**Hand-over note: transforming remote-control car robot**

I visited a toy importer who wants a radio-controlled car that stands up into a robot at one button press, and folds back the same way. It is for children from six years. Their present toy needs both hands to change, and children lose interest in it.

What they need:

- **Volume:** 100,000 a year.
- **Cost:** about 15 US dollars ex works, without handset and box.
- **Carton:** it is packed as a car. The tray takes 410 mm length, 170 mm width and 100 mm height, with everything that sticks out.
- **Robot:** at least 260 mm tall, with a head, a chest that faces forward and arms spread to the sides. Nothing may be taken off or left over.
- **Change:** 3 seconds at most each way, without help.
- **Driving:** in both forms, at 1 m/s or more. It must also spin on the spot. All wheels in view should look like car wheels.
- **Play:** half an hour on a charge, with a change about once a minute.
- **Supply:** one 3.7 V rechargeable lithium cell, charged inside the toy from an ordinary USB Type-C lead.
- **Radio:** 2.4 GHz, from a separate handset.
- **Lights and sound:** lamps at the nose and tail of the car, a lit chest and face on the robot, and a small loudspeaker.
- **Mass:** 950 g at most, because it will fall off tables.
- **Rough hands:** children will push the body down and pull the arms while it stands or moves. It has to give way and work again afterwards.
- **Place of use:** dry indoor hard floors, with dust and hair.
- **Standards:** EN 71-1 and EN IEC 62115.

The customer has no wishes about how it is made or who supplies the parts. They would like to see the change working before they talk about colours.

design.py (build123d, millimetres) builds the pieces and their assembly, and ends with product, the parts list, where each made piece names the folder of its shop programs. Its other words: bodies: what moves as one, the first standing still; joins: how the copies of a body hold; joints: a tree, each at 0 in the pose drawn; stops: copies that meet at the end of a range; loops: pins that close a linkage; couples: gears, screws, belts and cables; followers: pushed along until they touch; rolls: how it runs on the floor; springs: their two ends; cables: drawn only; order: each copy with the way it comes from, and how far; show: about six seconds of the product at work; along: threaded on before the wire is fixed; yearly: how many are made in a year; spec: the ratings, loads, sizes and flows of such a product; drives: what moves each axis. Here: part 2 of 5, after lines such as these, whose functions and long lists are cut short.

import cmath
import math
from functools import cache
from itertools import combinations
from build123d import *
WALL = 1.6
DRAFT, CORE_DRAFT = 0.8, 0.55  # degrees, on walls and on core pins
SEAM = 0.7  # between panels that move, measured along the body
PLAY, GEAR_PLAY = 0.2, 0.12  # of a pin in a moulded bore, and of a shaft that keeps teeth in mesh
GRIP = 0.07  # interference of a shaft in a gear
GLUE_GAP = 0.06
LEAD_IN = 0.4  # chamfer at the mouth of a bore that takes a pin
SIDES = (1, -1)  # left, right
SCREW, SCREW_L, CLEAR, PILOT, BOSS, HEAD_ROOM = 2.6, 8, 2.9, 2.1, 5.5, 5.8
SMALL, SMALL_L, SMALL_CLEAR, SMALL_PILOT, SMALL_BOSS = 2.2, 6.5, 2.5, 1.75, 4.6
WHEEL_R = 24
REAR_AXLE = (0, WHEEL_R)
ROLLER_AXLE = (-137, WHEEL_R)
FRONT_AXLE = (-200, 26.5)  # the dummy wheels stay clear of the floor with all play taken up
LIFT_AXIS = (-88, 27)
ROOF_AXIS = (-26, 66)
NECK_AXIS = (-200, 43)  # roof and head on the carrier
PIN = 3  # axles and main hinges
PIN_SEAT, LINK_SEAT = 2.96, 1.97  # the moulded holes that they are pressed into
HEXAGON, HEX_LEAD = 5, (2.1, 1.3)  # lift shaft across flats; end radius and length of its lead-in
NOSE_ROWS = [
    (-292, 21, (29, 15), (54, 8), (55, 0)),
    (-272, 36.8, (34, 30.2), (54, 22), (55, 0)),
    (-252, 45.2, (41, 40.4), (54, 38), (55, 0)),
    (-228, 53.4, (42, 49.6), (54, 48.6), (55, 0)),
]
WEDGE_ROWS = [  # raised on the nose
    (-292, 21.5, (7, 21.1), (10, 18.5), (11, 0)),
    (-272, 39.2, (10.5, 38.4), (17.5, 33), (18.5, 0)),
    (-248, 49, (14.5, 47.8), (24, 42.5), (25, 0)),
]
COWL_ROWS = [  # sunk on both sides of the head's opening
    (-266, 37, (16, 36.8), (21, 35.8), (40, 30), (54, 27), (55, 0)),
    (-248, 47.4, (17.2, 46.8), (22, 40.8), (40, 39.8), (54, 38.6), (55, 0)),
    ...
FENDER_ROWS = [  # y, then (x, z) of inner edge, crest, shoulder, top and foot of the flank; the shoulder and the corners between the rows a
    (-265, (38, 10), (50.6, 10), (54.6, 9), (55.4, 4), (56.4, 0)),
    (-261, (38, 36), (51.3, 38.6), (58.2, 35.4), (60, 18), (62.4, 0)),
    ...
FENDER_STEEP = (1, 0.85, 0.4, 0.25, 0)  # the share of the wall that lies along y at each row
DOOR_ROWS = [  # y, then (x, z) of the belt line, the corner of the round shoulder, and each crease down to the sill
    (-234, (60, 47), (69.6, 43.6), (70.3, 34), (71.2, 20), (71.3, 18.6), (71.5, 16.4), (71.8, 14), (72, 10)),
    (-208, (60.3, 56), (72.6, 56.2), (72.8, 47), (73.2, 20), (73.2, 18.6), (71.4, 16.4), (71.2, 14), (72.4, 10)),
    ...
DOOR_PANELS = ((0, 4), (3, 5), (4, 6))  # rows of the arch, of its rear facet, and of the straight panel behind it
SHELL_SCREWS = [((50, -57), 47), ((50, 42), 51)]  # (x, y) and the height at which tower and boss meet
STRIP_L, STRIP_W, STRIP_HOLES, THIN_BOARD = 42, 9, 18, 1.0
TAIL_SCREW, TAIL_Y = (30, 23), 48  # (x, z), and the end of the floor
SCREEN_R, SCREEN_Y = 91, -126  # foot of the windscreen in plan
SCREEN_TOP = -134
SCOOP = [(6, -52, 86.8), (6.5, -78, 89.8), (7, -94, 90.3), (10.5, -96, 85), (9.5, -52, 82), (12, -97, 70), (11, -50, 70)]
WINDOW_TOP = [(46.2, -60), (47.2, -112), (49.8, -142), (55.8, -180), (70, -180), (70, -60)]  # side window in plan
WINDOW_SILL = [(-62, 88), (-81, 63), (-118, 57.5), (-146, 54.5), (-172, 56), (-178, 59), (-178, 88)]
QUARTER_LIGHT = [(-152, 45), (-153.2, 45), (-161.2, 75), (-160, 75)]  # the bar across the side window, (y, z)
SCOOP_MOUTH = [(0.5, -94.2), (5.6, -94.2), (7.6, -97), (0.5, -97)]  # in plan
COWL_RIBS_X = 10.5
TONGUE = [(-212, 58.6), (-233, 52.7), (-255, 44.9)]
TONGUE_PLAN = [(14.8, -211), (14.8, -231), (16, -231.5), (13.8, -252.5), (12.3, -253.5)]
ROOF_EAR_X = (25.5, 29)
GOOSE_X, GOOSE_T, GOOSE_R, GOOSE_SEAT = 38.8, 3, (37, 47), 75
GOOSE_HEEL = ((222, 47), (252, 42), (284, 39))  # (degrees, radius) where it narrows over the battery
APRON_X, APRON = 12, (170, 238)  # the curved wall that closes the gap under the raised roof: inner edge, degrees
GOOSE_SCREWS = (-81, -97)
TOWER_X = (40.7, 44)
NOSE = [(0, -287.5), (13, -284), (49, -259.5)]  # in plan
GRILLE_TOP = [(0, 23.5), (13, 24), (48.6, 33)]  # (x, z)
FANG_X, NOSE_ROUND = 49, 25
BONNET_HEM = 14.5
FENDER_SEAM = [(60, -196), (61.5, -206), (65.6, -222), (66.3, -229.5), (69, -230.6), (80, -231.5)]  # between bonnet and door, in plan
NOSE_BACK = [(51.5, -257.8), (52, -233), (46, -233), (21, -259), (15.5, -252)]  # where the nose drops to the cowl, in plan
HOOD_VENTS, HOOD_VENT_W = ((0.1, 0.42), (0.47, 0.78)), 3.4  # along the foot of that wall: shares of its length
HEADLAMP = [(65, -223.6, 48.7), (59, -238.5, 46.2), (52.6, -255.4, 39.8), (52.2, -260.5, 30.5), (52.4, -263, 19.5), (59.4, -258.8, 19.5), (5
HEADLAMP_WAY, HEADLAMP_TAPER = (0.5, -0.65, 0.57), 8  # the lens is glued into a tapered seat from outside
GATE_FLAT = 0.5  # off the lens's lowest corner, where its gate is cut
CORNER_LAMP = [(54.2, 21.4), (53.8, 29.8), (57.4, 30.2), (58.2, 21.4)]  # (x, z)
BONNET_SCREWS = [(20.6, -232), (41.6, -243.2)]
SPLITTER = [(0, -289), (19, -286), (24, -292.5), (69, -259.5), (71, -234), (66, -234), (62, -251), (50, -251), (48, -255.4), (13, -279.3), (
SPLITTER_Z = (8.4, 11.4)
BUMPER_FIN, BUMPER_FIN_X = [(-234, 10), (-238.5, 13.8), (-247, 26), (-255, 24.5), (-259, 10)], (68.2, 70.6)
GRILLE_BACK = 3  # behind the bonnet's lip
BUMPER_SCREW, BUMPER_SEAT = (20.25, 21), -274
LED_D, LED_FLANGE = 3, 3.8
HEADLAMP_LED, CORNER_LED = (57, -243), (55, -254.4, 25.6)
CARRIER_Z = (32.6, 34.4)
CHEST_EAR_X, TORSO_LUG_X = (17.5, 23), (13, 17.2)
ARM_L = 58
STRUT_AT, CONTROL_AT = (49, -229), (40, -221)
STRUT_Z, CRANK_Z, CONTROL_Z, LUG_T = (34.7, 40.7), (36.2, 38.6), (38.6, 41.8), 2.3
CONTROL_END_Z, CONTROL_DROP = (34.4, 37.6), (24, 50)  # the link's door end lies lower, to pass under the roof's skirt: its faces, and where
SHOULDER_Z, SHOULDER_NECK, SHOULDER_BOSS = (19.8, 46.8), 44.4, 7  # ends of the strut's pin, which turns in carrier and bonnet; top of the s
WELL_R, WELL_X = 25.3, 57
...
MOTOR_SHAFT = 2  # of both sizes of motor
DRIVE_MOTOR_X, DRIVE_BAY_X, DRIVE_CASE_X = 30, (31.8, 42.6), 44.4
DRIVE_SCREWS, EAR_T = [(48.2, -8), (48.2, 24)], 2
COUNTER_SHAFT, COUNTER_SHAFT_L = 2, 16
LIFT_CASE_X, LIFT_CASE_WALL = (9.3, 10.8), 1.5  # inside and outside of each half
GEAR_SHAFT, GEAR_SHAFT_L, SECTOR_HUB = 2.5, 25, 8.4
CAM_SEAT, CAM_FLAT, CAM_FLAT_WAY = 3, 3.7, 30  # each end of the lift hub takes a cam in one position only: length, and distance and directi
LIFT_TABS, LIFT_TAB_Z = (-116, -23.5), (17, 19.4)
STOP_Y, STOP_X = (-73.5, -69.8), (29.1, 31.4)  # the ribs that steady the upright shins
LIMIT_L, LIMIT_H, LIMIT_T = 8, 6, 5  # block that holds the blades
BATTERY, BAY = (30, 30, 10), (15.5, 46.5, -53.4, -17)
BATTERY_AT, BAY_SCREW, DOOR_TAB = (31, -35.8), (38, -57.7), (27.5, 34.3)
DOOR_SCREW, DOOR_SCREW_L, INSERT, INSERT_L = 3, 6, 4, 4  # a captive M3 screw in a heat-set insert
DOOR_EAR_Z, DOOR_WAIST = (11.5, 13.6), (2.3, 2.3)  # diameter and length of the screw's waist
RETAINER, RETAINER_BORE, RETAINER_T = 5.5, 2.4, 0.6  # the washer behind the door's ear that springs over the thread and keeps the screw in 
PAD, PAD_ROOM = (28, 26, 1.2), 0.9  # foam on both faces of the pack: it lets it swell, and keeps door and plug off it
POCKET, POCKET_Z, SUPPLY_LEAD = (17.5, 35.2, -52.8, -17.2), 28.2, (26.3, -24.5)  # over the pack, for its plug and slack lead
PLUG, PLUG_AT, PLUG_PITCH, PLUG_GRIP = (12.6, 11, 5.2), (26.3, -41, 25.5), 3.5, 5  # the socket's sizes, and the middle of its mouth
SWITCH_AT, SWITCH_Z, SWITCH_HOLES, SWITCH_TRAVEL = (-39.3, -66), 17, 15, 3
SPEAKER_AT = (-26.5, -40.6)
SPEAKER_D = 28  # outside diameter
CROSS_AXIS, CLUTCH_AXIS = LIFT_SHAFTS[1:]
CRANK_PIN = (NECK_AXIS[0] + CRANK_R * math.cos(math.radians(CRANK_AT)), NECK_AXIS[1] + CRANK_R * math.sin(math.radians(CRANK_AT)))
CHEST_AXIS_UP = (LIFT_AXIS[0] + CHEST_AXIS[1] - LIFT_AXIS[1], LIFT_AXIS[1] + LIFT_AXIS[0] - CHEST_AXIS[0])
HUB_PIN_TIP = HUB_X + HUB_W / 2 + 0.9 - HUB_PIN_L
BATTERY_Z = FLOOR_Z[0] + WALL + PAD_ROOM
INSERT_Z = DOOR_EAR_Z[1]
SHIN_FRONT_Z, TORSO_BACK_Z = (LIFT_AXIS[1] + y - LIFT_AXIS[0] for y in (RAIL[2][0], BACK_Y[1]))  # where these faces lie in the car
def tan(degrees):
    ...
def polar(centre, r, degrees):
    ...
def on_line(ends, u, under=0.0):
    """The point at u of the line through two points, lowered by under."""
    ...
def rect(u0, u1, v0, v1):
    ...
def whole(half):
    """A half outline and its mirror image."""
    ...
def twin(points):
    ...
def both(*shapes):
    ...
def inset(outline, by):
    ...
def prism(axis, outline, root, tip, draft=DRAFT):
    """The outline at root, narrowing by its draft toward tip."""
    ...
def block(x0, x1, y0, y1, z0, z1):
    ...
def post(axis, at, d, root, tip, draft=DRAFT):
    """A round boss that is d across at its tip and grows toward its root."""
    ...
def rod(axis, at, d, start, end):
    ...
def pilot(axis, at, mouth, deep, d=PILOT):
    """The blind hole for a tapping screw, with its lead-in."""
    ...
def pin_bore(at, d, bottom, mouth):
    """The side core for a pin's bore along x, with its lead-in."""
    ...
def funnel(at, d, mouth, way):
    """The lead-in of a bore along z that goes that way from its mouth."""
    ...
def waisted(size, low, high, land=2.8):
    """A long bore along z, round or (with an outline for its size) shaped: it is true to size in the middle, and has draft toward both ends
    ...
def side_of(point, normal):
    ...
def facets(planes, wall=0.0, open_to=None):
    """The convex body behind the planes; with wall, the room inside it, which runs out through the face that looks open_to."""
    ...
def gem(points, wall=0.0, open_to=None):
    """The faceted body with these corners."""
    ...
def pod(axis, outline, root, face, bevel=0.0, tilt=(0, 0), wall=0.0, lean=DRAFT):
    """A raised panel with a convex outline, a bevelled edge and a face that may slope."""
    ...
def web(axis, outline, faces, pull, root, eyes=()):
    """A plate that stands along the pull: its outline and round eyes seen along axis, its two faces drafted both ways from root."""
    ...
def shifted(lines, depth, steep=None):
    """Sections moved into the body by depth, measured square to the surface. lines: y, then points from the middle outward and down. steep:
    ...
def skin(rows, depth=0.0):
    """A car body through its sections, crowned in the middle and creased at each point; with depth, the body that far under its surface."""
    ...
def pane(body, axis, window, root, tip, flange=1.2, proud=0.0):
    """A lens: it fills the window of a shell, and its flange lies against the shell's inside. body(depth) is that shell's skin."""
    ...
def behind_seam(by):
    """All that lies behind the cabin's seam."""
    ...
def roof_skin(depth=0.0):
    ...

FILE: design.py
def make_roof():
    y, z = NECK_AXIS
    with BuildPart() as roof:
        add([roof_skin(), gem(twin(SCOOP)) - roof_skin(WALL / 2)])
        wipers = [prism("z", [(x, a), (x + 40, b), (x + 40, b + 1.6), (x, a + 1.6)], 50, 80, 0) for x, a, b in ((-44, -202, -214.5), (-4, -213, -205))]
        add([(wiper & roof_skin(-0.9)) - roof_skin(WALL / 2) for wiper in wipers])
        add([roof_skin(WALL), gem(twin(SCOOP), WALL)], mode=Mode.SUBTRACT)
        lines = [block(-60, 60, SCREEN_TOP - 0.5, SCREEN_TOP + 0.5, 77.5, 95), *both((prism("z", WINDOW_TOP, 45, 90, 0) & prism("x", WINDOW_SILL, 40, 75, 0)) - prism("x", QUARTER_LIGHT, 40, 75, 0))]
        add([line - roof_skin(0.4) for line in lines], mode=Mode.SUBTRACT)  # top of the windscreen, side windows
        add([mouth - roof_skin(-0.3) for mouth in both(prism("z", SCOOP_MOUTH, 95, 80))], mode=Mode.SUBTRACT)
        add(behind_seam(0), mode=Mode.SUBTRACT)
        add(rod("z", (0, SCREEN_Y), 2 * SCREEN_R, 30, 100) + block(-70, 70, -150, -40, 31, 99), mode=Mode.INTERSECT)
        # the tongue that closes the bonnet, ribbed underneath
        layer = lambda top, bottom: prism("x", [*[(u, v - top) for u, v in TONGUE], *[(u, v - bottom) for u, v in TONGUE[::-1]]], -20, 20, 0)
        plan = whole(TONGUE_PLAN)
        add([layer(0, WALL) & prism("z", plan, 30, 70, 0), layer(-0.9, 0.8) & prism("z", whole([(1.2, -252), (3.2, -218.5)]), 30, 70, 0)])
        add([layer(-0.9, 0.8) & rib for rib in both(prism("z", [(COWL_RIBS_X - 0.9, -218.5), (COWL_RIBS_X - 0.3, -231), (COWL_RIBS_X + 0.5, -231), (COWL_RIBS_X + 0.9, -218.5)], 30, 70, 0))])
        ribs = [*both(block(5.4, 6.6, -222, -213, 30, 70), block(0, 13.6, -222.6, -221.4, 30, 70)), block(-0.6, 0.6, -250, -235, 30, 70), block(-0.6, 0.6, -225, -213, 30, 70), *both(prism("z", [(14.2, -213), (14.2, -233), (12.6, -250), (11.4, -250), (13, -233), (13, -213)], 30, 70, 0),
                prism("z", [(0, -236.6), (13.6, -232.6), (13.6, -231.4), (0, -235.4)], 30, 70, 0))]
        add([rib & layer(0.8, WALL + 1.1) for rib in ribs])
        # ears for the carrier, bosses for the goosenecks
        ear = web("x", [(y - 3.7, z - 0.8), (y + 3.7, z), (y + 5, 66), (y - 8.5, 66), (y - 7.4, z + 8.5)], ROOF_EAR_X, "z", 66, [(NECK_AXIS, 7.6)])
        add([boss & roof_skin(WALL / 2) for boss in both(*[post("z", (GOOSE_X, u), BOSS, 90, GOOSE_SEAT) for u in GOOSE_SCREWS])])
        add([lug - (block(-40, 40, -216, -190, 56, 80) - roof_skin(WALL / 2)) for lug in both(ear)])
        add([*both(*[pilot("z", (GOOSE_X, u), GOOSE_SEAT, 6.6) for u in GOOSE_SCREWS]), *roof_bores()], mode=Mode.SUBTRACT)
    return roof.part


def roof_bores():
    return both(*[pin_bore(at, PIN_SEAT, ROOF_EAR_X[0] - 1, ROOF_EAR_X[1] - 0.3) for at in (NECK_AXIS, CRANK_PIN)])


def gooseneck_bores(side=1):
    return [rod("z", (side * GOOSE_X, y), CLEAR, GOOSE_SEAT - 3.5, 140) for y in GOOSE_SCREWS]


def gooseneck(bore):
    inner, outer = GOOSE_R
    root = GOOSE_X - GOOSE_T / 2 + 0.5
    lean, heel = (root - APRON_X) * tan(0.6), [polar(ROOF_AXIS, r, a) for a, r in GOOSE_HEEL]
    with BuildPart() as neck:
        with BuildSketch(Plane.YZ.offset(GOOSE_X)):
            with BuildLine():
                ThreePointArc(*[polar(ROOF_AXIS, outer, a) for a in (170, 200, GOOSE_HEEL[0][0])])
                ThreePointArc(*heel)
                Polyline(heel[-1], polar(ROOF_AXIS, 3.5, 0), polar(ROOF_AXIS, 3.5, 180), polar(ROOF_AXIS, inner, 259))
                ThreePointArc(*[polar(ROOF_AXIS, inner, a) for a in (259, 220, 167)])
                Line(polar(ROOF_AXIS, inner, 167), polar(ROOF_AXIS, outer, 170))
            make_face()
            with Locations(ROOF_AXIS):
                Circle(4)
            Polygon(polar(ROOF_AXIS, outer - 2, 195), (ROOF_AXIS[0] - outer + 2, GOOSE_SEAT - 1), (GOOSE_SCREWS[0] + 3.5, GOOSE_SEAT - 1), (GOOSE_SCREWS[0] + 3.5, 64), align=None)
        extrude(amount=GOOSE_T / 2, both=True)
        pad = rect(GOOSE_SCREWS[1] - 4, ROOF_AXIS[0] - inner - 0.5, GOOSE_SEAT - 2.6, GOOSE_SEAT)
        add([prism("x", pad, GOOSE_X, GOOSE_X + 3 * side, 0.55) for side in SIDES])
        ring = post("x", ROOF_AXIS, 2 * (inner + 2 - lean), root, APRON_X, 0.6) - post("x", ROOF_AXIS, 2 * inner + 0.4, APRON_X - 1, root + 0.1, 0.6)
        add(ring & prism("x", [ROOF_AXIS, *[polar(ROOF_AXIS, 60, a) for a in APRON]], root + 1, APRON_X - 1))
        mouth = GOOSE_X - GOOSE_T / 2
        add([rod("x", ROOF_AXIS, bore, 30, 45), post("x", ROOF_AXIS, bore - 0.1, mouth - 0.1, mouth + LEAD_IN, 40), *gooseneck_bores()], mode=Mode.SUBTRACT)
    return neck.part


def make_gooseneck_left():
    return gooseneck(PIN_SEAT)


def make_gooseneck_right():
    """It slips on the pin, so that the roof's bosses set its distance and angle."""
    return mirror(gooseneck(PIN + GEAR_PLAY), Plane.YZ)


# ---------------------------------------------------------------- chest
@cache
def fender_skin(depth=0.0):
    """Patches that run into one another without a crease."""
    rings = []
    for y, *points in shifted(FENDER_ROWS, depth, FENDER_STEEP):
        inner, crest, shoulder, flank, foot = (Vector(p.real, y, p.imag) for p in points)
        rings.append([inner, crest, shoulder, flank, foot + (foot - flank) * 0.1, Vector(inner.X, y, -9)])
    between = [[(p + q) / 2 for p, q in zip(a, b)] for a, b in zip(rings[1:-2], rings[2:-1])]
    strips = ((0, 1), (1, 2, 3), (3, 4), (4, 5), (5, 0))
    patches = [Face.make_bezier_surface([[ring[k] for k in strip] for ring in three]) for three in zip([rings[0], *between], rings[1:-1], [*between, rings[-1]]) for strip in strips]
    ends = [Face(Wire([Edge.make_bezier(*[ring[k] for k in strip]) for strip in strips])) for ring in (rings[0], rings[-1])]
    return Solid(Shell(patches + ends))


@cache
def bonnet_body(depth=0.0):
    """The V of the nose with its wedge, the sunken cowl behind it, and the two fenders, which end in fangs."""
    plan = prism("z", inset(whole([*NOSE, *NOSE_BACK]), depth - 1.2), -10, 70, 1.6)
    plan = plan.fillet(NOSE_ROUND - depth, [edge for edge in plan.edges() if edge.length > 70 and edge.center().Y < NOSE[1][1] + 5])
    inboard = prism("z", inset([(FANG_X - 0.3, -280), (FANG_X - 0.3, -259.4), (41, -259.4), (41, -180), (90, -180), (90, -280)], depth), -10, 70)
    behind = prism("z", inset(whole([(30, -263.8), (52, -246), (52, -180)]), depth), -10, 70)
    return (skin(NOSE_ROWS, depth).fuse(skin(WEDGE_ROWS, depth)) & plan).fuse(skin(COWL_ROWS, depth) & behind, *both(fender_skin(depth) & inboard))


def headlamp_frame(side=1):
    (x, y, z), (u, v, w) = HEADLAMP[1], HEADLAMP_WAY
    return Plane((side * x, y, z), x_dir=(-v, side * u, 0), z_dir=(side * u, v, w))


def headlamp_seat(gap=0.0):
    """The tapered window that runs from the fender's top down round the corner."""
    frame = headlamp_frame()
    outline = [tuple(frame.to_local_coords(Vector(corner)))[:2] for corner in HEADLAMP]
    return frame.from_local_coords(prism("z", inset(outline, gap - 8 * tan(HEADLAMP_TAPER)), 8, -9, HEADLAMP_TAPER))


def beside_fender(by):
    """What lies on the door's side of the bonnet's seam."""
    return prism("z", inset([*FENDER_SEAM, (80, -150), (FENDER_SEAM[0][0] - 1, -150)], -by), 0, 70, DRAFT)


def make_bonnet():
    end, start = (complex(*corner) for corner in NOSE_BACK[2:4])
    across = 1j * (end - start) / abs(end - start)
    vents = [[start + (end - start) * share + across * off for share, off in ((a, 0), (b, 0), (b, HOOD_VENT_W), (a, HOOD_VENT_W))] for a, b in HOOD_VENTS]
    with BuildPart() as bonnet:
        add(bonnet_body())
        add(bonnet_body(WALL), mode=Mode.SUBTRACT)
        add([block(-90, 90, -300, -180, -20, BONNET_HEM), rod("z", (0, SCREEN_Y), 2 * (SCREEN_R + SEAM), 0, 100), *both(beside_fender(0.6))], mode=Mode.SUBTRACT)
        add(prism("y", whole([*GRILLE_TOP, (FANG_X - 0.1, 0)]), -300, -250, 0), mode=Mode.SUBTRACT)
        add(prism("z", inset(whole([(TONGUE_PLAN[2][0], -211), *TONGUE_PLAN[2:]]), -SEAM), 30, 70, 0), mode=Mode.SUBTRACT)  # the head's opening
        add(both(headlamp_seat() - fender_skin(WALL + 0.7), *[prism("z", [(p.real, p.imag) for p in vent], 30, 60, 0) for vent in vents]), mode=Mode.SUBTRACT)
        add([boss & bonnet_body(WALL * 0.6) for boss in both(*[post("z", at, BOSS, 62, CARRIER_Z[1]) for at in BONNET_SCREWS], post("z", STRUT_AT, 6.4, 62, SHOULDER_NECK + 0.2))])
        add(both(*[pilot("z", at, CARRIER_Z[1], deep) for at, deep in zip(BONNET_SCREWS, (13, 7.5))]), mode=Mode.SUBTRACT)
        add(both(rod("z", STRUT_AT, PIN + GEAR_PLAY, SHOULDER_NECK, SHOULDER_Z[1] + 0.15), funnel(STRUT_AT, PIN + GEAR_PLAY, SHOULDER_NECK + 0.2, 1)), mode=Mode.SUBTRACT)  # upper bearings of the struts
    return bonnet.part


def make_headlamp_left():
    """Drawn along z, the way that it goes in."""
    local = headlamp_frame().to_local_coords
    with BuildPart() as lens:
        add(local(headlamp_seat(GLUE_GAP / 2)) & local(fender_skin(-0.2)))
        add([local(fender_skin(WALL - 0.2)), local(prism("y", CORNER_LAMP, -250, -270))], mode=Mode.SUBTRACT)
        split(bisect_by=Plane.ZX.offset(lens.part.bounding_box().min.Y + GATE_FLAT))
    return lens.part


def make_headlamp_right():
    return mirror(make_headlamp_left(), Plane.YZ)


def make_corner_lamp_left():
    x, y, z = CORNER_LED
    with BuildPart() as lens:
        add(prism("y", inset(CORNER_LAMP, GLUE_GAP), -250, -270) & fender_skin(-0.4))
        add(block(50, 65, y - 1, -245, 15, 35), mode=Mode.SUBTRACT)
        add(post("y", (x, z), LED_D + 2, y, -266) & fender_skin(WALL - 0.15))  # holds the lamp
        add(rod("y", (x, z), LED_D + GLUE_GAP, y + 1, y - 4.4), mode=Mode.SUBTRACT)
    return lens.part


def make_corner_lamp_right():
    return mirror(make_corner_lamp_left(), Plane.YZ)


def make_front_bumper():
    x, z = BUMPER_SCREW
    line = lambda back: [(u, v + back) for u, v in NOSE]
    band = lambda front, back: prism("z", [*whole(line(front)[::-1]), *whole(line(back)[::-1])[::-1]], 0, 50, 0)
    opening = prism("y", whole([*[(u - 0.4 * (u > 20), v - 0.3) for u, v in GRILLE_TOP], (FANG_X - 0.7, 10)]), -250, -295)
    with BuildPart() as bumper:
        add(web("z", whole(SPLITTER), SPLITTER_Z, "y", -234))
        add(band(GRILLE_BACK, GRILLE_BACK + 2) & opening)
        add(band(0.5, GRILLE_BACK + 1) & prism("y", whole([(0, 17.6), (48, 20.6), (48, 22.4), (0, 19.4)]), -255, -290, 0.2))  # cross bar
        add([band(1.8, GRILLE_BACK + 1) & opening & block(u - 0.6, u + 0.6, -300, -250, 20, 40) for u in (-41, -32, 32, 41)])  # slats
        stay = [(12, -280, 23.4), (14.2, -279, 23.4), (12.3, -284, 23.2), (13.9, -284, 23.2), (22, -273.5, 10), (24.4, -272.5, 10), (22.4, -291.5, 10.2), (24, -291.5, 10.2)]
        fin = web("x", BUMPER_FIN, BUMPER_FIN_X, "y", -234) - prism("z", [(60, -230), (71.8, -230), (67.6, -248.5), (60, -248.5)], BONNET_HEM - 0.3, 40, 0)  # clear of the bonnet's hem
        add(both(gem(stay), fin))
        add([*both(post("y", (x, z), HEAD_ROOM + 1.6, BUMPER_SEAT + 1.4, BUMPER_SEAT - 5.5, CORE_DRAFT)), post("y", (0, z - 0.6), 4.2, -283.2, -287)])
        add(both(post("y", (x, z), HEAD_ROOM - 0.4, -290, BUMPER_SEAT - 2), rod("y", (x, z), CLEAR, -280, -270)), mode=Mode.SUBTRACT)
        add(both(block(CHEST_EAR_X[0] - 1.5, CHEST_EAR_X[1] + 0.1, BUMPER_SEAT, -260, 5, 40)), mode=Mode.SUBTRACT)  # seats on the carrier's ears
    return bumper.part


# ---------------------------------------------------------------- arms
def door_pivots():
    return [(x, y + ARM_L) for x, y in (STRUT_AT, CONTROL_AT)]


def door_bores(side=1):
    return [rod("z", (side * x, y), LINK_SEAT, low - LUG_T - 1, 110) for (x, y), low in zip(door_pivots(), (STRUT_Z[0], CONTROL_END_Z[0]))]


def door_skin(outer, inner=None):
    """The layer of the door between two depths; with one, all that lies outside of it. Below the shoulder, depth goes along x."""
    def lines(depth):
        for (y, *drawn), (_, *moved) in zip(DOOR_ROWS, shifted(DOOR_ROWS, depth)):
            points = [Vector(p.real, y, p.imag) for p in moved[:3]] + [Vector(x - 1.2 * depth, y, z) for x, z in drawn[3:]]
            yield points, [Edge.make_bezier(*points[:3]), *[Edge.make_line(a, b) for a, b in zip(points[2:], points[3:])]]

    sections = []
    for (a, face), (b, back) in zip(lines(outer), lines(inner or outer)):
        round_it = [a[-1], Vector(a[-1].X, a[0].Y, 0), Vector(90, a[0].Y, 0), Vector(90, a[0].Y, 70), Vector(a[0].X, a[0].Y, 70), a[0]]
        rest = [Edge.make_line(a[-1], b[-1]), *back, Edge.make_line(b[0], a[0])] if inner else [Edge.make_line(p, q) for p, q in zip(round_it, round_it[1:])]
        sections.append(Wire(face + rest))
    first, *others = (Solid.make_loft(sections[start:end]) for start, end in DOOR_PANELS)
    return first.fuse(*others)


def make_door_left():
    y, z = FRONT_AXLE
    outside = door_skin(WALL / 2)
    with BuildPart() as door:
        add(door_skin(0, WALL))
        add(prism("x", inset(DOOR_HANDLE, -HANDLE_BACK[0]), 66, HANDLE_BACK[1], 20) - outside)
        add([prism("x", DOOR_HANDLE, 70, HANDLE_BACK[1] + WALL), prism("x", SILL_NOTCH, 80, 60, 0)], mode=Mode.SUBTRACT)
        # wheel well with its bearing, and the forks for the strut, which it braces, and for the control link
        (xs, ys), (xc, yc) = door_pivots()
        hem = [(y - 35, z - 10), (y - 8, z - 6), (y + 8, z - 6), (y + 35, z - 10), (y + 35, 70), (y - 35, 70)]
        well = post("x", FRONT_AXLE, 2 * (WELL_R + 1.3), 76, WELL_X - WALL) & prism("x", hem, 77, 50)
        filler = prism("x", [FRONT_AXLE, *[polar(FRONT_AXLE, 42.5, a) for a in (54, 90, 140)]], 76, 65)  # no slit between well and fender
        fork = [web("z", [(76, ys - front - 0.6), (WELL_X - 1, ys - front), (xs - 1, ys - 2.8), (xs - 1, ys + 2.8), (76, ys + 3.2)], faces, "x", TRACK, [((xs, ys), 6)])
                for front, faces in ((7, (STRUT_Z[0] - LUG_T - 0.45, STRUT_Z[0] + 0.15)), (11, (STRUT_Z[1] - 0.15, STRUT_Z[1] + LUG_T + 0.45)))]
        lugs = [web("z", [(76, yc - 3.6), (xc, yc - r), (xc, yc + r), (76, yc + r + 0.4)], faces, "x", TRACK, [((xc, yc), 2 * r)])
                for r, faces in ((2.3, (CONTROL_END_Z[0] - LUG_T - 0.25, CONTROL_END_Z[0] + 0.15)), (2.6, (CONTROL_END_Z[1] - 0.15, CONTROL_END_Z[1] + LUG_T + 0.35)))]
        x0, _, y0, y1 = DOOR_SEAT
        shelf = prism("x", rect(y0 - 3, y1 - 1.5, DOOR_SEAT_Z, DOOR_SEAT_Z + WALL), 68, x0 - 0.5)  # lies on the seat
        add([part - outside for part in (well, filler, *fork, *lugs, shelf)])
        add([post("x", FRONT_AXLE, 2 * WELL_R, 80, WELL_X), block(50, 80, y - WELL_R + 1.5, y + WELL_R - 1.5, -5, z - 10)], mode=Mode.SUBTRACT)
        add([post("x", FRONT_AXLE, 7.4, WELL_X, WELL_X - STUB_BEARING), prism("x", [(y, z - 3.2), (y + 24, z - 2.6), (y + 24, z + 2.6), (y, z + 3.2)], WELL_X - 1, WELL_X - 4.6)])
        add(prism("x", rect(y + 7, y + 22.5, z - 1.2, z + 1.2), WELL_X - 5, WELL_X - WALL - 0.1), mode=Mode.SUBTRACT)  # the bearing's arm is a channel
        bead = post("x", FRONT_AXLE, 2 * WELL_R - 6, WELL_X - 1, WELL_X - WALL - 0.7, 20) - post("x", FRONT_AXLE, 2 * WELL_R - 9.4, WELL_X - WALL - 0.8, WELL_X - 0.9, 20)
        add(bead & prism("x", [FRONT_AXLE, *[polar(FRONT_AXLE, 60, a) for a in (48, 110, 185)]], 58, 50))
        add(post("x", MIRROR_AT, 6, 59.5, MIRROR_SEAT) & outside)
        add([rod("x", FRONT_AXLE, PIN + GEAR_PLAY, 45, 60), rod("x", MIRROR_AT, MIRROR_PEG, 55, 75), *door_bores()], mode=Mode.SUBTRACT)
        add(behind_seam(0) - block(0, 100, -120, -100.8, 0, 21), mode=Mode.SUBTRACT)
        add(block(40, 90, -250, -194.2, 0, 70) - beside_fender(-0.3) - rod("x", FRONT_AXLE, 2 * (WELL_R + 1.7), 40, 90), mode=Mode.SUBTRACT)
        low, high, ahead = (Vector(corner) for corner in DOOR_LAP)
        inside = [low + (low - ahead) * 0.3, high + (low - ahead) * 0.3, high + ahead - low, ahead]
        add(gem([*inside, *[corner + (sum(inside, Vector()) / 4 - corner) * 0.1 + Vector(1.5, 0, 0) for corner in inside]]))
    return door.part


def make_door_right():
    return mirror(make_door_left(), Plane.YZ)

def make_mirror_left():
    y, z = MIRROR_AT
    stalk = [(MIRROR_SEAT, z - 2.6), (MIRROR_SEAT + 2.2, z - 2), (72.4, MIRROR_Z - 2), (68.6, MIRROR_Z - 2), (MIRROR_SEAT, z + 3)]
    section = lambda back, wide, high: Plane((MIRROR_X, y + back, MIRROR_Z), x_dir=(1, 0, 0), z_dir=(0, -1, 0)) * RectangleRounded(wide, high, 0.42 * high).face()
    back, wide, high = MIRROR_SHELL[0]
    rim, nose, glass = ([section(*row) for row in rows] for rows in (MIRROR_SHELL[:2], MIRROR_SHELL[1:], ((back + 0.1, wide - 2.6, high - 2.6), (-2.4, wide - 3.6, high - 3.2))))
    with BuildPart() as side_mirror:
        loft(nose)
        loft(rim)
        add([prism("y", stalk, y, y + 2 * way) for way in SIDES])
        add(rod("x", MIRROR_AT, MIRROR_PEG - GLUE_GAP, MIRROR_SEAT - 5, MIRROR_SEAT + 1))
        loft(glass, mode=Mode.SUBTRACT)  # the glass lies deep
    return side_mirror.part


def make_mirror_right():
    return mirror(make_mirror_left(), Plane.YZ)


# ---------------------------------------------------------------- head
@cache
def face_body(depth=0.0):
    return gem(twin([(x, HEAD_SPLIT, z) for x, z in HEAD_RING] + FACE), depth, (0, 1, 0))


def visor_body(depth=0.0):
    return gem(twin(VISOR), depth, (0, 1, 0))


def ears(way):
    """The halves ahead of the split (-1) or behind it (1)."""
    return both(gem([(x, HEAD_SPLIT + way * u, z) for u, z in EAR for x in (9, 13.6 - 0.12 * u)]))


def make_head_front():
    split, ahead, _ = CREST
    with BuildPart() as face:
        add([face_body(), visor_body(), gem(twin(split + ahead)), gem(twin(CHIN)), *ears(-1)])
        add([prism("y", whole(BROW), -235, -250) & visor_body(-0.8), prism("y", whole([(2.6, 53.4), (3.4, 57), (6, 61.6)]), -235, -250) & face_body(-0.7)])  # brow plate, mouth guard
        add([post("y", (0, 62.4), 1.4, -243, -245, 15), *both(post("y", (7.4, 76.6), 1.8, -229, -232.6, 5))])  # studs
        add([face_body(WALL), visor_body(WALL)], mode=Mode.SUBTRACT)
        add(both(prism("y", CHEEK, -230, -250)), mode=Mode.SUBTRACT)
        add(post("y", (0, HEAD_SCREW_Z), BOSS, -246, HEAD_SPLIT) & visor_body(WALL / 2))
        add(pilot("y", (0, HEAD_SCREW_Z), HEAD_SPLIT, -11), mode=Mode.SUBTRACT)
    return face.part


def make_face_lens():
    root, flange = -230.4, whole([(7.4, 51), (10.6, 58.8), (11, 63.2)])
    with BuildPart() as lens:
        plug = prism("y", inset(CHEEK, 0.2), root, -250)
        add(both(face_body(0.2) & plug, *[face_body(-0.3) & plug & prism("y", rect(x - 0.4, x + 0.4, 50, 64), root, -250) for x in CHEEK_RIBS]))
        add(face_body(WALL) & prism("y", flange, root, -250))
        add(face_body(WALL + 1.2), mode=Mode.SUBTRACT)
    return lens.part


def neck_bores():
    return both(pin_bore(NECK_AXIS, PIN + PLAY, NECK_ARM_X[0] - 1, NECK_ARM_X[1] - 0.3))


def make_skull():
    y, z = NECK_AXIS
    body = lambda depth: gem(twin([(x, HEAD_SPLIT, v) for x, v in HEAD_RING] + SKULL), depth, (0, -1, 0))
    with BuildPart() as skull:
        add([body(0), gem(twin(CREST[0] + CREST[2])), *ears(1)])
        # arms to the pivot, whose tails stop on the carrier
        arm = web("x", [(HEAD_SPLIT, 48.5), (HEAD_SPLIT, 57), (y - 14, 54), (y + 1, z + 3.6), (y + 7.5, z - 1.5), (y + 7.3, z - 4.5), (y + 3, z - 4.6), (y - 1.5, z - 3.5)], NECK_ARM_X, "y", HEAD_SPLIT, [(NECK_AXIS, 7.6)])
        add(both(arm, prism("y", [(6, 48), (11, 49), (11, 55), (6, 55)], HEAD_SPLIT, -217)))
        add(body(WALL), mode=Mode.SUBTRACT)
        add([post("y", (0, HEAD_SCREW_Z), HEAD_ROOM + 2.4, -210, HEAD_SPLIT) & body(WALL / 2), post("y", (0, HEAD_LED_Z), LED_FLANGE + 3.4, -210, HEAD_SPLIT) & body(WALL / 2)])
        add([post("y", (0, HEAD_SCREW_Z), HEAD_ROOM - 0.3, -205, HEAD_SPLIT + 2), rod("y", (0, HEAD_SCREW_Z), CLEAR, -230, -220),
             post("y", (0, HEAD_LED_Z), LED_FLANGE + 0.6, -205, HEAD_SPLIT + 2), rod("y", (0, HEAD_LED_Z), LED_D + GLUE_GAP, -230, -220), *neck_bores()], mode=Mode.SUBTRACT)
    return skull.part


# ---------------------------------------------------------------- torso
def thigh(depth):
    return pod("y", THIGH, BACK_Y[0] - 4, -105.4, 3.5, (0.14, -0.05), depth, 1)


def armour_body(depth):
    back = BACK_Y[0]
    tiers = [pod("y", whole(half), back, face, bevel, wall=depth, lean=1) for half, face, bevel in TIERS]
    stack = [pod("y", whole(half), back - 4, face, bevel, (0, slope), depth, 2) for half, face, bevel, slope in STACK]
    pads = [pod("y", PECTORAL, back - 4, -106.8, 2.2, (0.18, 0), depth, 1), thigh(depth), pod("y", THIGH_PLATE, back - 4, -108.2, 2.4, (0.03, -0.085), depth, 3),
            pod("y", KNEE, back, -107, 1.4, (0, -0.4), depth, 1)]
    return [*tiers, *stack, *both(*pads)]


def make_armour():
    back, face = BACK_Y[0], TORSO_FACE + 1
    about = lambda half: [(PISTON_X + u, v) for u, v in whole(half)]
    with BuildPart() as armour:
        add(armour_body(0))
        details = [
            pod("y", inset(PECTORAL, 3.4), -104, -107.4, 0.4, (0.18, 0)),  # badge field
            pod("y", about([(2.6, 111.6), (4.4, 116), (3.4, 120.5)]), -103, -108.4, 1.6),  # piston: foot, rod and barrel
            pod("y", about([(1.6, 120), (1.6, 128)]), -104, -108.8, 0.9),
            pod("y", about([(2, 127), (2.8, 129), (2.8, 135), (1.8, 137.5)]), -105, -109.7, 1.3),
            prism("y", [(27.2, 126), (29, 125.5), (34.4, 139), (33.6, 144), (31, 140.5)], -101, -110) & thigh(-1.1),  # blade
            pod("y", [(21, 166.4), (35, 170.6), (35, 172.2), (21, 168.2)], -97, -106.4, 0.5, (0.1, 0)),  # bar under the chest
            pod("y", [(24, 159.6), (30, 160), (30, 167), (24, 165.2)], face, -105.5, 0.6),  # rib plate
            post("y", (18.8, 162.6), 6, face, -105.6, 10), post("y", (18.8, 162.6), 2.8, -105, -107.4, 25), post("y", (31.6, 150), 2.4, -102, -106.4, 10),
            *[pod("y", rect(x - 1, x + 2.3, z - wide / 2, z + wide / 2), back, back - long, 0.5, lean=1) for x, z, wide, long in FLANK_RIBS],
        ]
        add([*both(*details), pod("y", whole([(4, 136), (6.5, 139.8)]), -98, -106.4, 0.8)])
        add(armour_body(WALL), mode=Mode.SUBTRACT)
        add([prism("y", whole(lamp), -100, -110) for lamp in (CHEST_LAMP, BELLY_LAMP)], mode=Mode.SUBTRACT)
        pockets = [prism("y", outline, -110, -100) - thigh(0.6) for outline in ([(30, 122), (33.4, 126), (34.2, 133.5), (30.6, 126.5)], [polar((29.2, 118), 1.6, 60 * k) for k in range(6)])]
        add(both(*pockets, prism("y", rect(STAY_X[0] - 0.4, HARNESS_NOTCH[0], 192, 200), -85, HARNESS_NOTCH[1])), mode=Mode.SUBTRACT)
        # bosses for the frame and the lamp board
        add(both(*[post("y", at, BOSS, root, back) for at, root in zip(ARMOUR_SCREWS, (-105.2, -106.7))], *[post("y", at, SMALL_BOSS, root, TORSO_BOARD_Y) for at, root in zip(TORSO_BOARD_SCREWS, (-107.4, -107.9))]))
        add(both(*[pilot("y", at, back, -16) for at in ARMOUR_SCREWS], *[pilot("y", at, TORSO_BOARD_Y, -6.3, SMALL_PILOT) for at in TORSO_BOARD_SCREWS]), mode=Mode.SUBTRACT)
    return armour.part


def torso_lens(half, face):
    window, inside = whole(half), TORSO_FACE + WALL
    with BuildPart() as lens:
        add([pod("y", inset(window, 0.3), inside, face, 2), prism("y", inset(window, -0.7), inside, inside + 1, 0)])
        add(pod("y", inset(window, 0.3), inside + 0.5, face, 2, wall=1.2), mode=Mode.SUBTRACT)
    return lens.part


def make_chest_lens():
    return torso_lens(CHEST_LAMP, -107.4)


def make_belly_lens():
    return torso_lens(BELLY_LAMP, -109)


def hexagon(across, centre=(0, 0)):
    return [polar(centre, across / math.sqrt(3), 60 * k) for k in range(6)]


def frame_bores():
    mouth, wide = LEG_BOSS_X - 0.1, hexagon(HEXAGON - GRIP + 2 * LEAD_IN, LIFT_AXIS)
    seat = prism("x", hexagon(HEXAGON - GRIP, LIFT_AXIS), RAIL_WALL_X - 1, mouth, 0).fuse(prism("x", wide, mouth, mouth - LEAD_IN, 45), prism("x", wide, mouth, 120, 0))
    return both(seat, pin_bore(CHEST_AXIS_UP, PIN + PLAY, TORSO_LUG_X[0] - 1, TORSO_LUG_X[1] - 0.2))


def make_torso_frame():
    front, back = BACK_Y
    inner, outer = RAIL_X
    y, z = CHEST_AXIS_UP
    leaning = lambda x, way: side_of((x, -80, 0), (way, -tan(DRAFT), 0))
    slab = lambda *planes: facets([*planes, side_of((0, -110, 0), (0, -1, 0)), side_of((0, -50, 0), (0, 1, 0)), side_of((0, 0, 0), (0, 0, -1)), side_of((0, 0, 200), (0, 0, 1))])
    with BuildPart() as frame:
        # shins: channels that are open to the back, capped over the pinions; below these only the outer wall runs on to the lift shaft
        within = slab(leaning(RAIL_WALL_X, 1), leaning(0, -1))
        boss = rod("x", LIFT_AXIS, 11, 20, 40) & slab(leaning(LEG_BOSS_X, 1), leaning(inner, -1))
        shin = (prism("x", RAIL, 20, 40, 0) & slab(leaning(outer, 1), leaning(inner, -1))).fuse(boss, pod("y", SHIN_BOSS, *SHIN_BOSS_Y, 1.4))
        room = prism("x", [(-78.9, 30), (-78.2, 51.5), (-78.2, 102.3), (-55, 102.8), (-55, 30)], 20, 40, 0) & within & slab(leaning(outer, 1), leaning(inner + WALL, -1))
        flank = prism("x", [(-100, 15), (-100, 37.4), (-77.6, 37.2), (-77.6, 68), (SHIN_Y + WALL, 68.2), (SHIN_Y + WALL, 110), (-55, 110), (-55, 15)], 22, inner + WALL + 0.5, 0)
        rooms = [room, flank, prism("x", [(-100, 15), (-100, 37.4), (-77.6, 37.2), (-55, 37.4), (-55, 15)], 20, 40, 0) & within, pod("y", SHIN_BOSS, *SHIN_BOSS_Y, 1.4, wall=1.2) & within]
        wheel = (LIFT_AXIS[0] + ROLLER_AXLE[1] - LIFT_AXIS[1], LIFT_AXIS[1] + LIFT_AXIS[0] - ROLLER_AXLE[0])
        arch = web("x", SHIN_ARCH, (outer - 0.8, SHIN_ARCH_X), "y", back) - rod("x", wheel, 2 * SHIN_ARCH_R, 20, 40)
        knees = prism("x", [(SHIN_Y + WALL, 102.2), (SHIN_Y + WALL, 103.8), (back, 104.6), (front, 104.4), (front, 102.45)], -outer + 0.5, outer - 0.5, 0)
        deep, angle = SHIN_LEAD
        for a, b in (RAIL[5:7], RAIL[6:8]):
            ahead = Vector(0, b[1] - a[1], a[0] - b[0]).normalized()
            rooms.append(slab(side_of((RAIL_WALL_X + deep, *a), X + ahead * tan(angle)), leaning(RAIL_WALL_X - 1, -1)) & prism("y", rect(20, 40, *SHIN_LEAD_Z), -55, -75))
        add([*both(shin.cut(*rooms), arch), knees.cut(*both(room))])
        # the seats that stop on the cross shaft, and the rib for the lamp leads
        (seat_d, seat_h, seat_short), (shaft_y, shaft_z) = SHAFT_SEAT, CROSS_AXIS
        seat = prism("y", rect(*SHAFT_SEAT_X, shaft_z - seat_h / 2, shaft_z + seat_h / 2), shaft_y - PIN, shaft_y - seat_short) - rod("x", CROSS_AXIS, seat_d, 20, 40)
        add([*both(seat), web("x", LEAD_RIB, LEAD_RIB_X, "y", LEAD_RIB[0][0])])
        # knee plate with its raised panel and three tabs
        panel = lambda depth: pod("y", whole(KNEE_PANEL), SHIN_Y + WALL, KNEE_PANEL_Y, 2, wall=depth) & block(-20, 20, -90, -60, 70, 103 - depth / 2)
        add([prism("y", whole(KNEE_PLATE), SHIN_Y + WALL, SHIN_Y, 0), panel(0), *both(prism("y", rect(15.5, 21, 95, 103), SHIN_Y + 0.5, SHIN_Y - 0.7, 10))])
        add(prism("y", rect(-2.8, 2.8, 95, 103), KNEE_PANEL_Y + 0.5, KNEE_PANEL_Y - 0.7, 10))
        add(panel(WALL), mode=Mode.SUBTRACT)
        # back plate with its ribs, and the lugs for the chest
        add(prism("y", whole([*HIPS[:5], (WAIST[0][0], 157), (WAIST[1][0], 171), *CHEST_PLATE[1:], (20, 200)]), front, back, 0))
        rib = web("x", [(front + 0.5, 108), (-96, 116), (-96, 176), (front + 0.5, 194)], (29, 31.2), "y", front)
        lug = web("x", [(back, 199.5), (back, 202), (y + 1.5, z + 3.5), (y - 1.5, z - 3.5), (y + 2, 199.4), (front, 198.6), (front, 196), (back, 196)], TORSO_LUG_X, "y", back, [(CHEST_AXIS_UP, 7.6)])
        stay = web("x", [(front + 0.5, 150), (STAY_Y, 184), (STAY_Y, 202), (front + 0.5, 201)], STAY_X, "y", front)
        add(both(rib, lug, stay))
        wide, low, high = HEAD_WINDOW
        window, (lead_in, angle) = whole([(wide - 5, low), (wide, low + 6), (wide, high - 3), (wide - 3, high)]), HEAD_WINDOW_LEAD
        add([prism("y", window, -90, -80, 0), prism("y", inset(window, -lead_in), back, front, angle)], mode=Mode.SUBTRACT)
        keyhole = [rod("y", *PLUG_HOLE, -90, -80), block(PLUG_HOLE[0][0], HARNESS_HOLE[0] + 1.3, -90, -80, HARNESS_HOLE[1] - 1.3, HARNESS_HOLE[1] + 1.3)]
        add([*both(*[rod("y", at, CLEAR, -90, -80) for at in ARMOUR_SCREWS]), *keyhole, *frame_bores()], mode=Mode.SUBTRACT)
    return frame.part


# ---------------------------------------------------------------- foot
def foot_body(depth):
    down = (0, 0, -1)
    return [*[gem(twin(points), depth, down) for points in (FOOT, INSTEP, LEDGE)], *both(*[gem(points, depth, down) for points in (TOE, RIDGE, ARCH, ANKLE_STEP, HORN)])]


def make_foot_cover():
    y, z = ROLLER_AXLE
    with BuildPart() as cover:
        add(foot_body(0))
        add(both(post("z", FOOT_SCREWS[0], 6.4, FOOT_SEAT, 26, 1.5), *[prism("z", plan, DECK_Z - 1, PRONG_Z) for plan in TOE_PRONGS]))
        wide, front, back, top = TOE_GRILLE
        add(pod("z", rect(-wide, wide, front, back), DECK_Z - 1, top, 0.3, lean=8))
        add([prism("z", rect(0.5 - wide, wide - 0.5, u, u + 1.8), top - 0.5, top + 1.4, 10) for k in range(TOE_GRILLE_RIBS) for u in [front + 0.6 + 3.2 * k]])
        slope = [point[1:] for point in INSTEP[2:4]]
        add([prism("z", rect(-half, half, u - 1, u + 1), high - 1.2, high + 1.8, 8) for u, half in FOOT_LOUVRES for _, high in [on_line(slope, u)]])
        add(foot_body(WALL), mode=Mode.SUBTRACT)
        add(prism("x", [(-109.5, 0), (-108, 33), (-96, 38.8), (-60, 39.8), (-60, 0)], -40, 40, 0), mode=Mode.SUBTRACT)  # open to the lift
        x0, x1, long = SHIN_REST
        add(both(*[prism("z", rect(x0, x1, y - long, y + long), 30, tip) for tip in (SHIN_FRONT_Z - 0.03, AXLE_BLOCK[3] + 0.05)]))
        add(both(prism("x", [(y - 2.6, 0), (y - 2, z + 1), (y, z + 2.2), (y + 2, z + 1), (y + 2.6, 0)], 27, 40, 0)), mode=Mode.SUBTRACT)
        add(both(post("z", FOOT_SCREWS[0], BOSS, DECK_Z, FOOT_SEAT) & gem(twin(FOOT), WALL / 2), post("z", FOOT_SCREWS[1], BOSS, DECK_Z - 0.8, FOOT_SEAT)))
        add(both(post("z", FOOT_SCREWS[0], HEAD_ROOM + 3.2, 5, FOOT_SEAT)), mode=Mode.SUBTRACT)
        add([*both(*[pilot("z", at, FOOT_SEAT, deep) for at, deep in zip(FOOT_SCREWS, (9, 13.5))]), prism("z", whole(FOOT_LAMP), 30, 50)], mode=Mode.SUBTRACT)
    return cover.part


def make_foot_lens():
    with BuildPart() as lens:
        add(pane(lambda depth: gem(twin(INSTEP), depth, (0, 0, -1)), "z", whole(FOOT_LAMP), 30, 50, flange=1.0, proud=-1.8))
    return lens.part


# ---------------------------------------------------------------- chassis
def ankle_round(depth):
    return rod("x", ANKLE_AXIS, 2 * (ANKLE_R - depth), 0, 70) + block(1, 69, -110, -50, 0, ANKLE_AXIS[1] + 4)


def ankle_guard():
    """A thin hood on a rear wall and a hollow post; under its inner half it is open to the front."""
    x0, x1, y0, y1 = ANKLE
    hood = prism("z", rect(*ANKLE), FLOOR_Z[0], 55, 0.55) & ankle_round(0)
    return hood - (prism("z", rect(x0 - 5, ANKLE_POST, y0 - 5, y1 - WALL - 0.5), 55, FLOOR_Z[0] - 1, -0.55) & ankle_round(WALL).fuse(block(1, 69, -110, y0 + 1.8, 0, 42.5)))


def foot_strip_screws():
    return [(side * STRIP_HOLES, FOOT_STRIP[1]) for side in SIDES]


def switch_screws():
    return [(SWITCH_AT[0] + side * SWITCH_HOLES / 2, SWITCH_AT[1]) for side in SIDES]


def chassis_bores():
    return both(pin_bore(ROLLER_AXLE, PIN_SEAT, HUB_PIN_TIP, AXLE_BLOCK[1] - 0.25), rod("y", TAIL_SCREW, PILOT, TAIL_Y - SCREW_L - 1, 120))


def make_chassis():
    low, floor = FLOOR_Z
    x0, x1, y0, y1 = BAY
    bay_top, (sx, sy), (ay, az) = BATTERY_Z + BATTERY[2] + PAD_ROOM, BAY_SCREW, ROOF_AXIS
    cups = [*[(at, z, low) for at, z in SHELL_SCREWS], *[(at, FOOT_SEAT, low) for at in FOOT_SCREWS]]  # hollow towers that screws go up through
    post_room = prism("z", inset(rect(ANKLE_POST, ANKLE[1] - 1.5, ANKLE[2], ANKLE[3] - 0.8), WALL), low - 1, 55, 0.55) & ankle_round(WALL)
    with BuildPart() as chassis:
        add([prism("z", whole(FLOOR), low, floor, 0), *both(gem(SILL), gem(JAMB), ankle_guard(), web("y", BULKHEAD, (ANKLE[3] - 2, ANKLE[3] - 0.1), "z", floor))])
        add(both(*[post("z", at, HEAD_ROOM + 2.4, root, z) for at, z, root in cups]))
        add([prism("z", inset(rect(*BAY), -WALL), low, bay_top + WALL), prism("z", rect(sx - 5.8, sx + 5.8, sy - 5.8, y0), low, INSERT_Z + WALL), post("z", BAY_SCREW, 2 * INSERT, INSERT_Z + 1, INSERT_Z + 7.6)])
        add(prism("z", inset(rect(*POCKET), -WALL), bay_top, POCKET_Z + WALL))
        # walls behind the wheels, saddles for the roof's pin, pillars for the rear bumper, blocks for the roller wheels' pins, with a rib between them that takes the press
        wheel_wall = web("x", [(-27.5, floor - 1), (-22, 46), (24, 46), (29.5, floor - 1)], (54.2, 56.3), "z", floor)
        tower = web("x", [(ay - 9, floor - 1), (ay - 4, az + PIN / 2), (ay + 4, az + PIN / 2), (ay + 9, floor - 1)], TOWER_X, "z", floor)
        brace = web("y", [(TOWER_X[1] - 1, floor - 1), (TOWER_X[1] - 1, az - 6), (49, floor - 1)], (ay - 1.2, ay + 1.2), "z", floor)
        pillar = web("x", [(TAIL_Y - 8.4, floor - 1), (TAIL_Y - 8, TAIL_SCREW[1] + 3), (TAIL_Y - 0.16, TAIL_SCREW[1] + 3), (TAIL_Y, floor - 1)], (TAIL_SCREW[0] - 2.4, TAIL_SCREW[0] + 2.4), "z", floor)
        inner, outer, long, top = AXLE_BLOCK
        bearing = rect(inner, outer, ROLLER_AXLE[0] - long, ROLLER_AXLE[0] + long)
        add(prism("z", rect(-inner - 1, inner + 1, ROLLER_AXLE[0] - 1.1, ROLLER_AXLE[0] + 1.1), floor - 1, top - 1.6))
        seat = prism("z", rect(*DOOR_SEAT), low, DOOR_SEAT_Z, 0.55)
        lip = prism("z", rect(28.1, 29.3, -147, -123), floor - 1, floor + 2, 0)  # locates the foot cover
        stop = web("x", [(STOP_Y[0] - 1, floor - 1), *[on_line(RAIL[-2:], y, 0.03) for y in STOP_Y], (STOP_Y[1] + 0.4, floor - 1)], STOP_X, "z", floor)
        keeper = prism("z", rect(LIFT_CASE_X[1] + LIMIT_T + 0.1, LIFT_CASE_X[1] + LIMIT_T + 2.3, -73, -65), floor - 1, 32, 0.55)  # keeps a limit switch on its pegs
        add(both(wheel_wall, tower, brace, pillar, prism("z", bearing, floor - 1, top), seat, lip, stop, keeper, web("x", FLOOR_RIB, FLOOR_RIB_X, "z", floor)))
        screwed = [*[((side * x, y), WHEEL_R - EAR_T, BOSS, PILOT) for x, y in DRIVE_SCREWS for side in SIDES], *[((0, y), LIFT_TAB_Z[0], BOSS, PILOT) for y in LIFT_TABS],
                   *[(at, FOOT_STRIP[2] - THIN_BOARD, SMALL_BOSS, SMALL_PILOT) for at in foot_strip_screws()], *[(at, SWITCH_Z, SMALL_BOSS, SMALL_PILOT) for at in switch_screws()]]
        add([post("z", at, d, floor - 1, z) for at, z, d, _ in screwed])
        x, y = switch_screws()[1]
        add(prism("z", rect(x - 3.6, x, y - 2.1, y + 2.1), floor - 1, SWITCH_Z - 0.5))  # ties the switch's outer boss to the sill
        add(both(*[prism("z", rect(LIFT_CASE_X[1] + 0.2, LIFT_CASE_X[1] + 1.6, y - 4, y + 4), floor - 1, floor + 2.5, 0) for y in (-86, -56)]))  # locate the lift case
        add(rod("z", SPEAKER_AT, SPEAKER_D + 2.8, floor - 1, floor + 2.8))
        add([rod("z", SPEAKER_AT, SPEAKER_D + 0.3, floor + 1, floor + 5), rod("z", SPEAKER_AT, SPEAKER_D - 4, floor, floor + 2)], mode=Mode.SUBTRACT)
        add([*both(gem(SILL, WALL, (0, 0, -1)), gem(JAMB, WALL, (0, 0, -1)), post_room, prism("z", inset(bearing, 1.8), low - 1, ROLLER_AXLE[1] - 3.4)), prism("z", rect(*BAY), low - 1, bay_top), prism("z", rect(*POCKET), bay_top - 1, POCKET_Z), prism("z", rect(sx - 4.2, sx + 4.2, sy - 4.2, y0 + 1), low - 1, INSERT_Z)], mode=Mode.SUBTRACT)
        add(both(*[post("z", at, HEAD_ROOM - 0.4, root - 1, z - 2) for at, z, root in cups], *[rod("z", at, CLEAR, z - 3, z + 1) for at, z, _ in cups]), mode=Mode.SUBTRACT)
        ends = ((y0 - 0.5, BATTERY_AT[1] - BATTERY[1] / 2 - 0.3), (BATTERY_AT[1] + BATTERY[1] / 2 + 0.3, y1 + 0.5))
        add([prism("z", rect(x, x + 2.2, *end), bay_top + 0.5, low + WALL) for x in (x0 - 0.5, x1 - 1.7) for end in ends])  # stops for the pack and its door
        near, far = PLUG_AT[1] - PLUG_GRIP - 0.2, PLUG_AT[1] + PLUG[1] + 0.2
        for wall, way in zip(POCKET[:2], SIDES):  # the plug lies between these
            x = PLUG_AT[0] - way * (PLUG[0] / 2 + 0.2)
            nest = [(x, near), (x, far), (x + 1.4 * way, far), (x + 1.4 * way, far + 1.4), (wall - 0.5 * way, far + 1.4), (wall - 0.5 * way, near - 1.4), (x + 1.4 * way, near - 1.4), (x + 1.4 * way, near)]
            add(prism("z", nest, POCKET_Z + 0.5, bay_top))
        notch = lambda at, d: prism("x", [(at[0] - d / 2, at[1]), (at[0] + d / 2, at[1]), (at[0] + d / 2 + 0.4, at[1] + 30), (at[0] - d / 2 - 0.4, at[1] + 30)], 38, 58, 0) + rod("x", at, d, 38, 58)
        slots = [block(SPEAKER_AT[0] + u - 0.9, SPEAKER_AT[0] + u + 0.9, SPEAKER_AT[1] - long, SPEAKER_AT[1] + long, low - 1, floor + 0.5) for u in range(-8, 9, 4) for long in [math.sqrt(11 ** 2 - u * u)]]
        add([*both(notch(REAR_AXLE, PIN + 1) & block(52, 58, -9, 9, 0, 60), notch(ROOF_AXIS, PIN + PLAY)), *slots, *chassis_bores(),
             block(SWITCH_AT[0] - 3.6, SWITCH_AT[0] + 3.6, SWITCH_AT[1] - 2, SWITCH_AT[1] + 2, low - 1, floor + 1),
             prism("z", rect(DOOR_TAB[0] - 0.4, DOOR_TAB[1] + 0.4, y1 - 1.5, y1 + 2), floor, POCKET_Z + 3, -DRAFT),  # for the door's tab
             block(SUPPLY_LEAD[0] - 1.6, SUPPLY_LEAD[0] + 1.6, SUPPLY_LEAD[1] - 1.6, y1 - 2, POCKET_Z - 0.5, POCKET_Z + 3),  # the supply lead slides in here,
             prism("z", rect(PLUG_AT[0] - PLUG[0] / 2 - 0.4, DOOR_TAB[1] + 0.9, y1 - PLUG[2] + 1.2, y1 + 2.2), bay_top - 0.5, POCKET_Z + 3, -DRAFT),  # once its socket has passed through here
             post("z", BAY_SCREW, INSERT - 0.12, INSERT_Z - 1, INSERT_Z + INSERT_L + 2, CORE_DRAFT), *[pilot("z", at, z, floor - 0.6 - z, d) for at, z, _, d in screwed]], mode=Mode.SUBTRACT)
    return chassis.part


def make_battery_door():
    x0, x1, y0, y1 = BAY
    low, floor = FLOOR_Z
    sx, sy = BAY_SCREW
    with BuildPart() as door:
        add(prism("z", inset(rect(*BAY), 0.25), low, low + WALL, 0))
        add([prism("z", rect(sx - 3.8, sx + 3.8, y0 + 0.25, y0 + 1.8), low + 1, DOOR_EAR_Z[1], 0), prism("z", rect(sx - 3.8, sx + 3.8, sy - 3.8, y0 + 1.8), *DOOR_EAR_Z, 0)])  # screw ear
        add([block(*DOOR_TAB, y1 - 1.5, y1 - 0.25, low + 1, floor + 1.3), block(*DOOR_TAB, y1 - 1.5, y1 + 1.6, floor + 0.1, floor + 1.3)])  # tab
        add([rod("z", BAY_SCREW, DOOR_SCREW + 0.3, 5, 20), rod("z", BAY_SCREW, RETAINER + 0.1, DOOR_EAR_Z[1] - RETAINER_T, 20)], mode=Mode.SUBTRACT)
    return door.part

# ---------------------------------------------------------------- gears, all along z
def toothed(module, teeth, shift, span=None):
    """Involute teeth of 20 degrees with backlash, the first on +x; span: the first and last tooth of a sector."""
    pitch, attack = module * teeth / 2, math.radians(20)
    base, root, tip = pitch * math.cos(attack), pitch - module * (1.25 - shift), pitch + module * (shift + (0.85 if shift > 0 else 1))
    involute = lambda a: math.tan(a) - a
    half = lambda r: math.degrees((math.pi / 2 + 2 * shift * math.tan(attack) - 0.1) / teeth + involute(attack) - involute(math.acos(base / r)))
    start = max(base, root)
    flank, edges, last = [start, (start + tip) / 2, tip], [], None
    first, final = span or (0, teeth - 1)
    for k in range(first, final + 1):
        up, down = ([polar((0, 0), r, 360 * k / teeth + way * half(r)) for r in flank] for way in (-1, 1))
        feet = [polar((0, 0), root, 360 * k / teeth + way * half(start)) for way in (-1, 1)]
        edges += [Edge.make_three_point_arc(*up), Edge.make_line(up[2], down[2]), Edge.make_three_point_arc(*down)]
        if start > root:
            edges += [Edge.make_line(feet[0], up[0]), Edge.make_line(feet[1], down[0])]
        if last:
            edges.append(Edge.make_line(last, feet[0]))
        else:
            begin = feet[0]
        last = feet[1]
    edges += [Edge.make_line(last, (0, 0)), Edge.make_line((0, 0), begin)] if span else [Edge.make_line(last, begin)]
    return Face(Wire(edges))


def gear(module, teeth, faces, span=None):
    """Pinions have their teeth moved out and wheels theirs in, so that the centres stay."""
    return Solid.extrude(toothed(module, teeth, 0.35 if teeth < 17 else -0.35, span).moved(Location((0, 0, faces[0]))), (0, 0, faces[1] - faces[0]))


def dish(outer, inner, face, deep):
    """The ring that is cored out of a wheel's face."""
    return post("z", (0, 0), outer, face - 0.1 * math.copysign(1, deep), face + deep, 3) - post("z", (0, 0), inner, face + 1.1 * deep, face - 0.2 * math.copysign(1, deep), 3)


def make_motor_pinion():
    with BuildPart() as pinion:
        add(gear(DRIVE_M, DRIVE_TEETH[0], (DRIVE_BAY_X[0] + 0.2, DRIVE_BAY_X[0] + 5.2)))
        add(rod("z", (0, 0), MOTOR_SHAFT - GRIP, 0, 50), mode=Mode.SUBTRACT)
    return pinion.part


def make_counter_gear():
    x0, x1 = DRIVE_BAY_X
    with BuildPart() as wheel:
        add([gear(DRIVE_M, DRIVE_TEETH[1], (x0 + 0.6, x0 + 3.4)), gear(DRIVE_M, DRIVE_TEETH[2], (x0 + 3.4, x1)), rod("z", (0, 0), 4.4, x0, x0 + 1)])
        add([rod("z", (0, 0), COUNTER_SHAFT - GRIP, 0, 50), dish(17, 6, x0 + 0.6, 1.2)], mode=Mode.SUBTRACT)
    return wheel.part


def make_axle_gear():
    x0, x1 = DRIVE_BAY_X
    with BuildPart() as wheel:
        add([gear(DRIVE_M, DRIVE_TEETH[3], (x1 - 5, x1 - 0.8)), post("z", (0, 0), 6.4, x1 - 4, x0 + 4), rod("z", (0, 0), 6.4, x1 - 2, x1)])
        add(post("z", (0, 0), 4.4, x0 + 4.5, x0))  # spacer past the counter gear
        add([rod("z", (0, 0), PIN - GRIP, 0, 50), dish(16.6, 6.6, x1 - 5, 1.2), dish(16.6, 6.6, x1 - 0.8, -1.2)], mode=Mode.SUBTRACT)
    return wheel.part


def cam_seat(tight, start, end):
    """A round with one flat, which looks toward +x."""
    return rod("z", (0, 0), SECTOR_HUB - 0.3 - tight, start, end) & block(-9, CAM_FLAT - tight / 2, -9, 9, -20, 20)


def make_lift_hub():
    """It carries the hexagon shaft through the gear case, and a cam on each end."""
    inside, outside = LIFT_CASE_X
    end = outside + 0.3 + CAM_SEAT
    with BuildPart() as hub:
        add([post("z", (0, 0), d, 0, way * tip, draft) for way in SIDES for d, tip, draft in ((SECTOR_HUB + 1, inside - 0.2, DRAFT), (SECTOR_HUB, outside + 0.3, CORE_DRAFT))])
        add([cam_seat(0, way * outside, way * end).rotate(Axis.Z, CAM_FLAT_WAY) for way in SIDES])
        Cylinder(SECTOR_HUB / 2 + 1.6, WALL)  # a collar on the parting line
        add(waisted(hexagon(HEXAGON + 0.04), -end, end, 5.6), mode=Mode.SUBTRACT)
    return hub.part
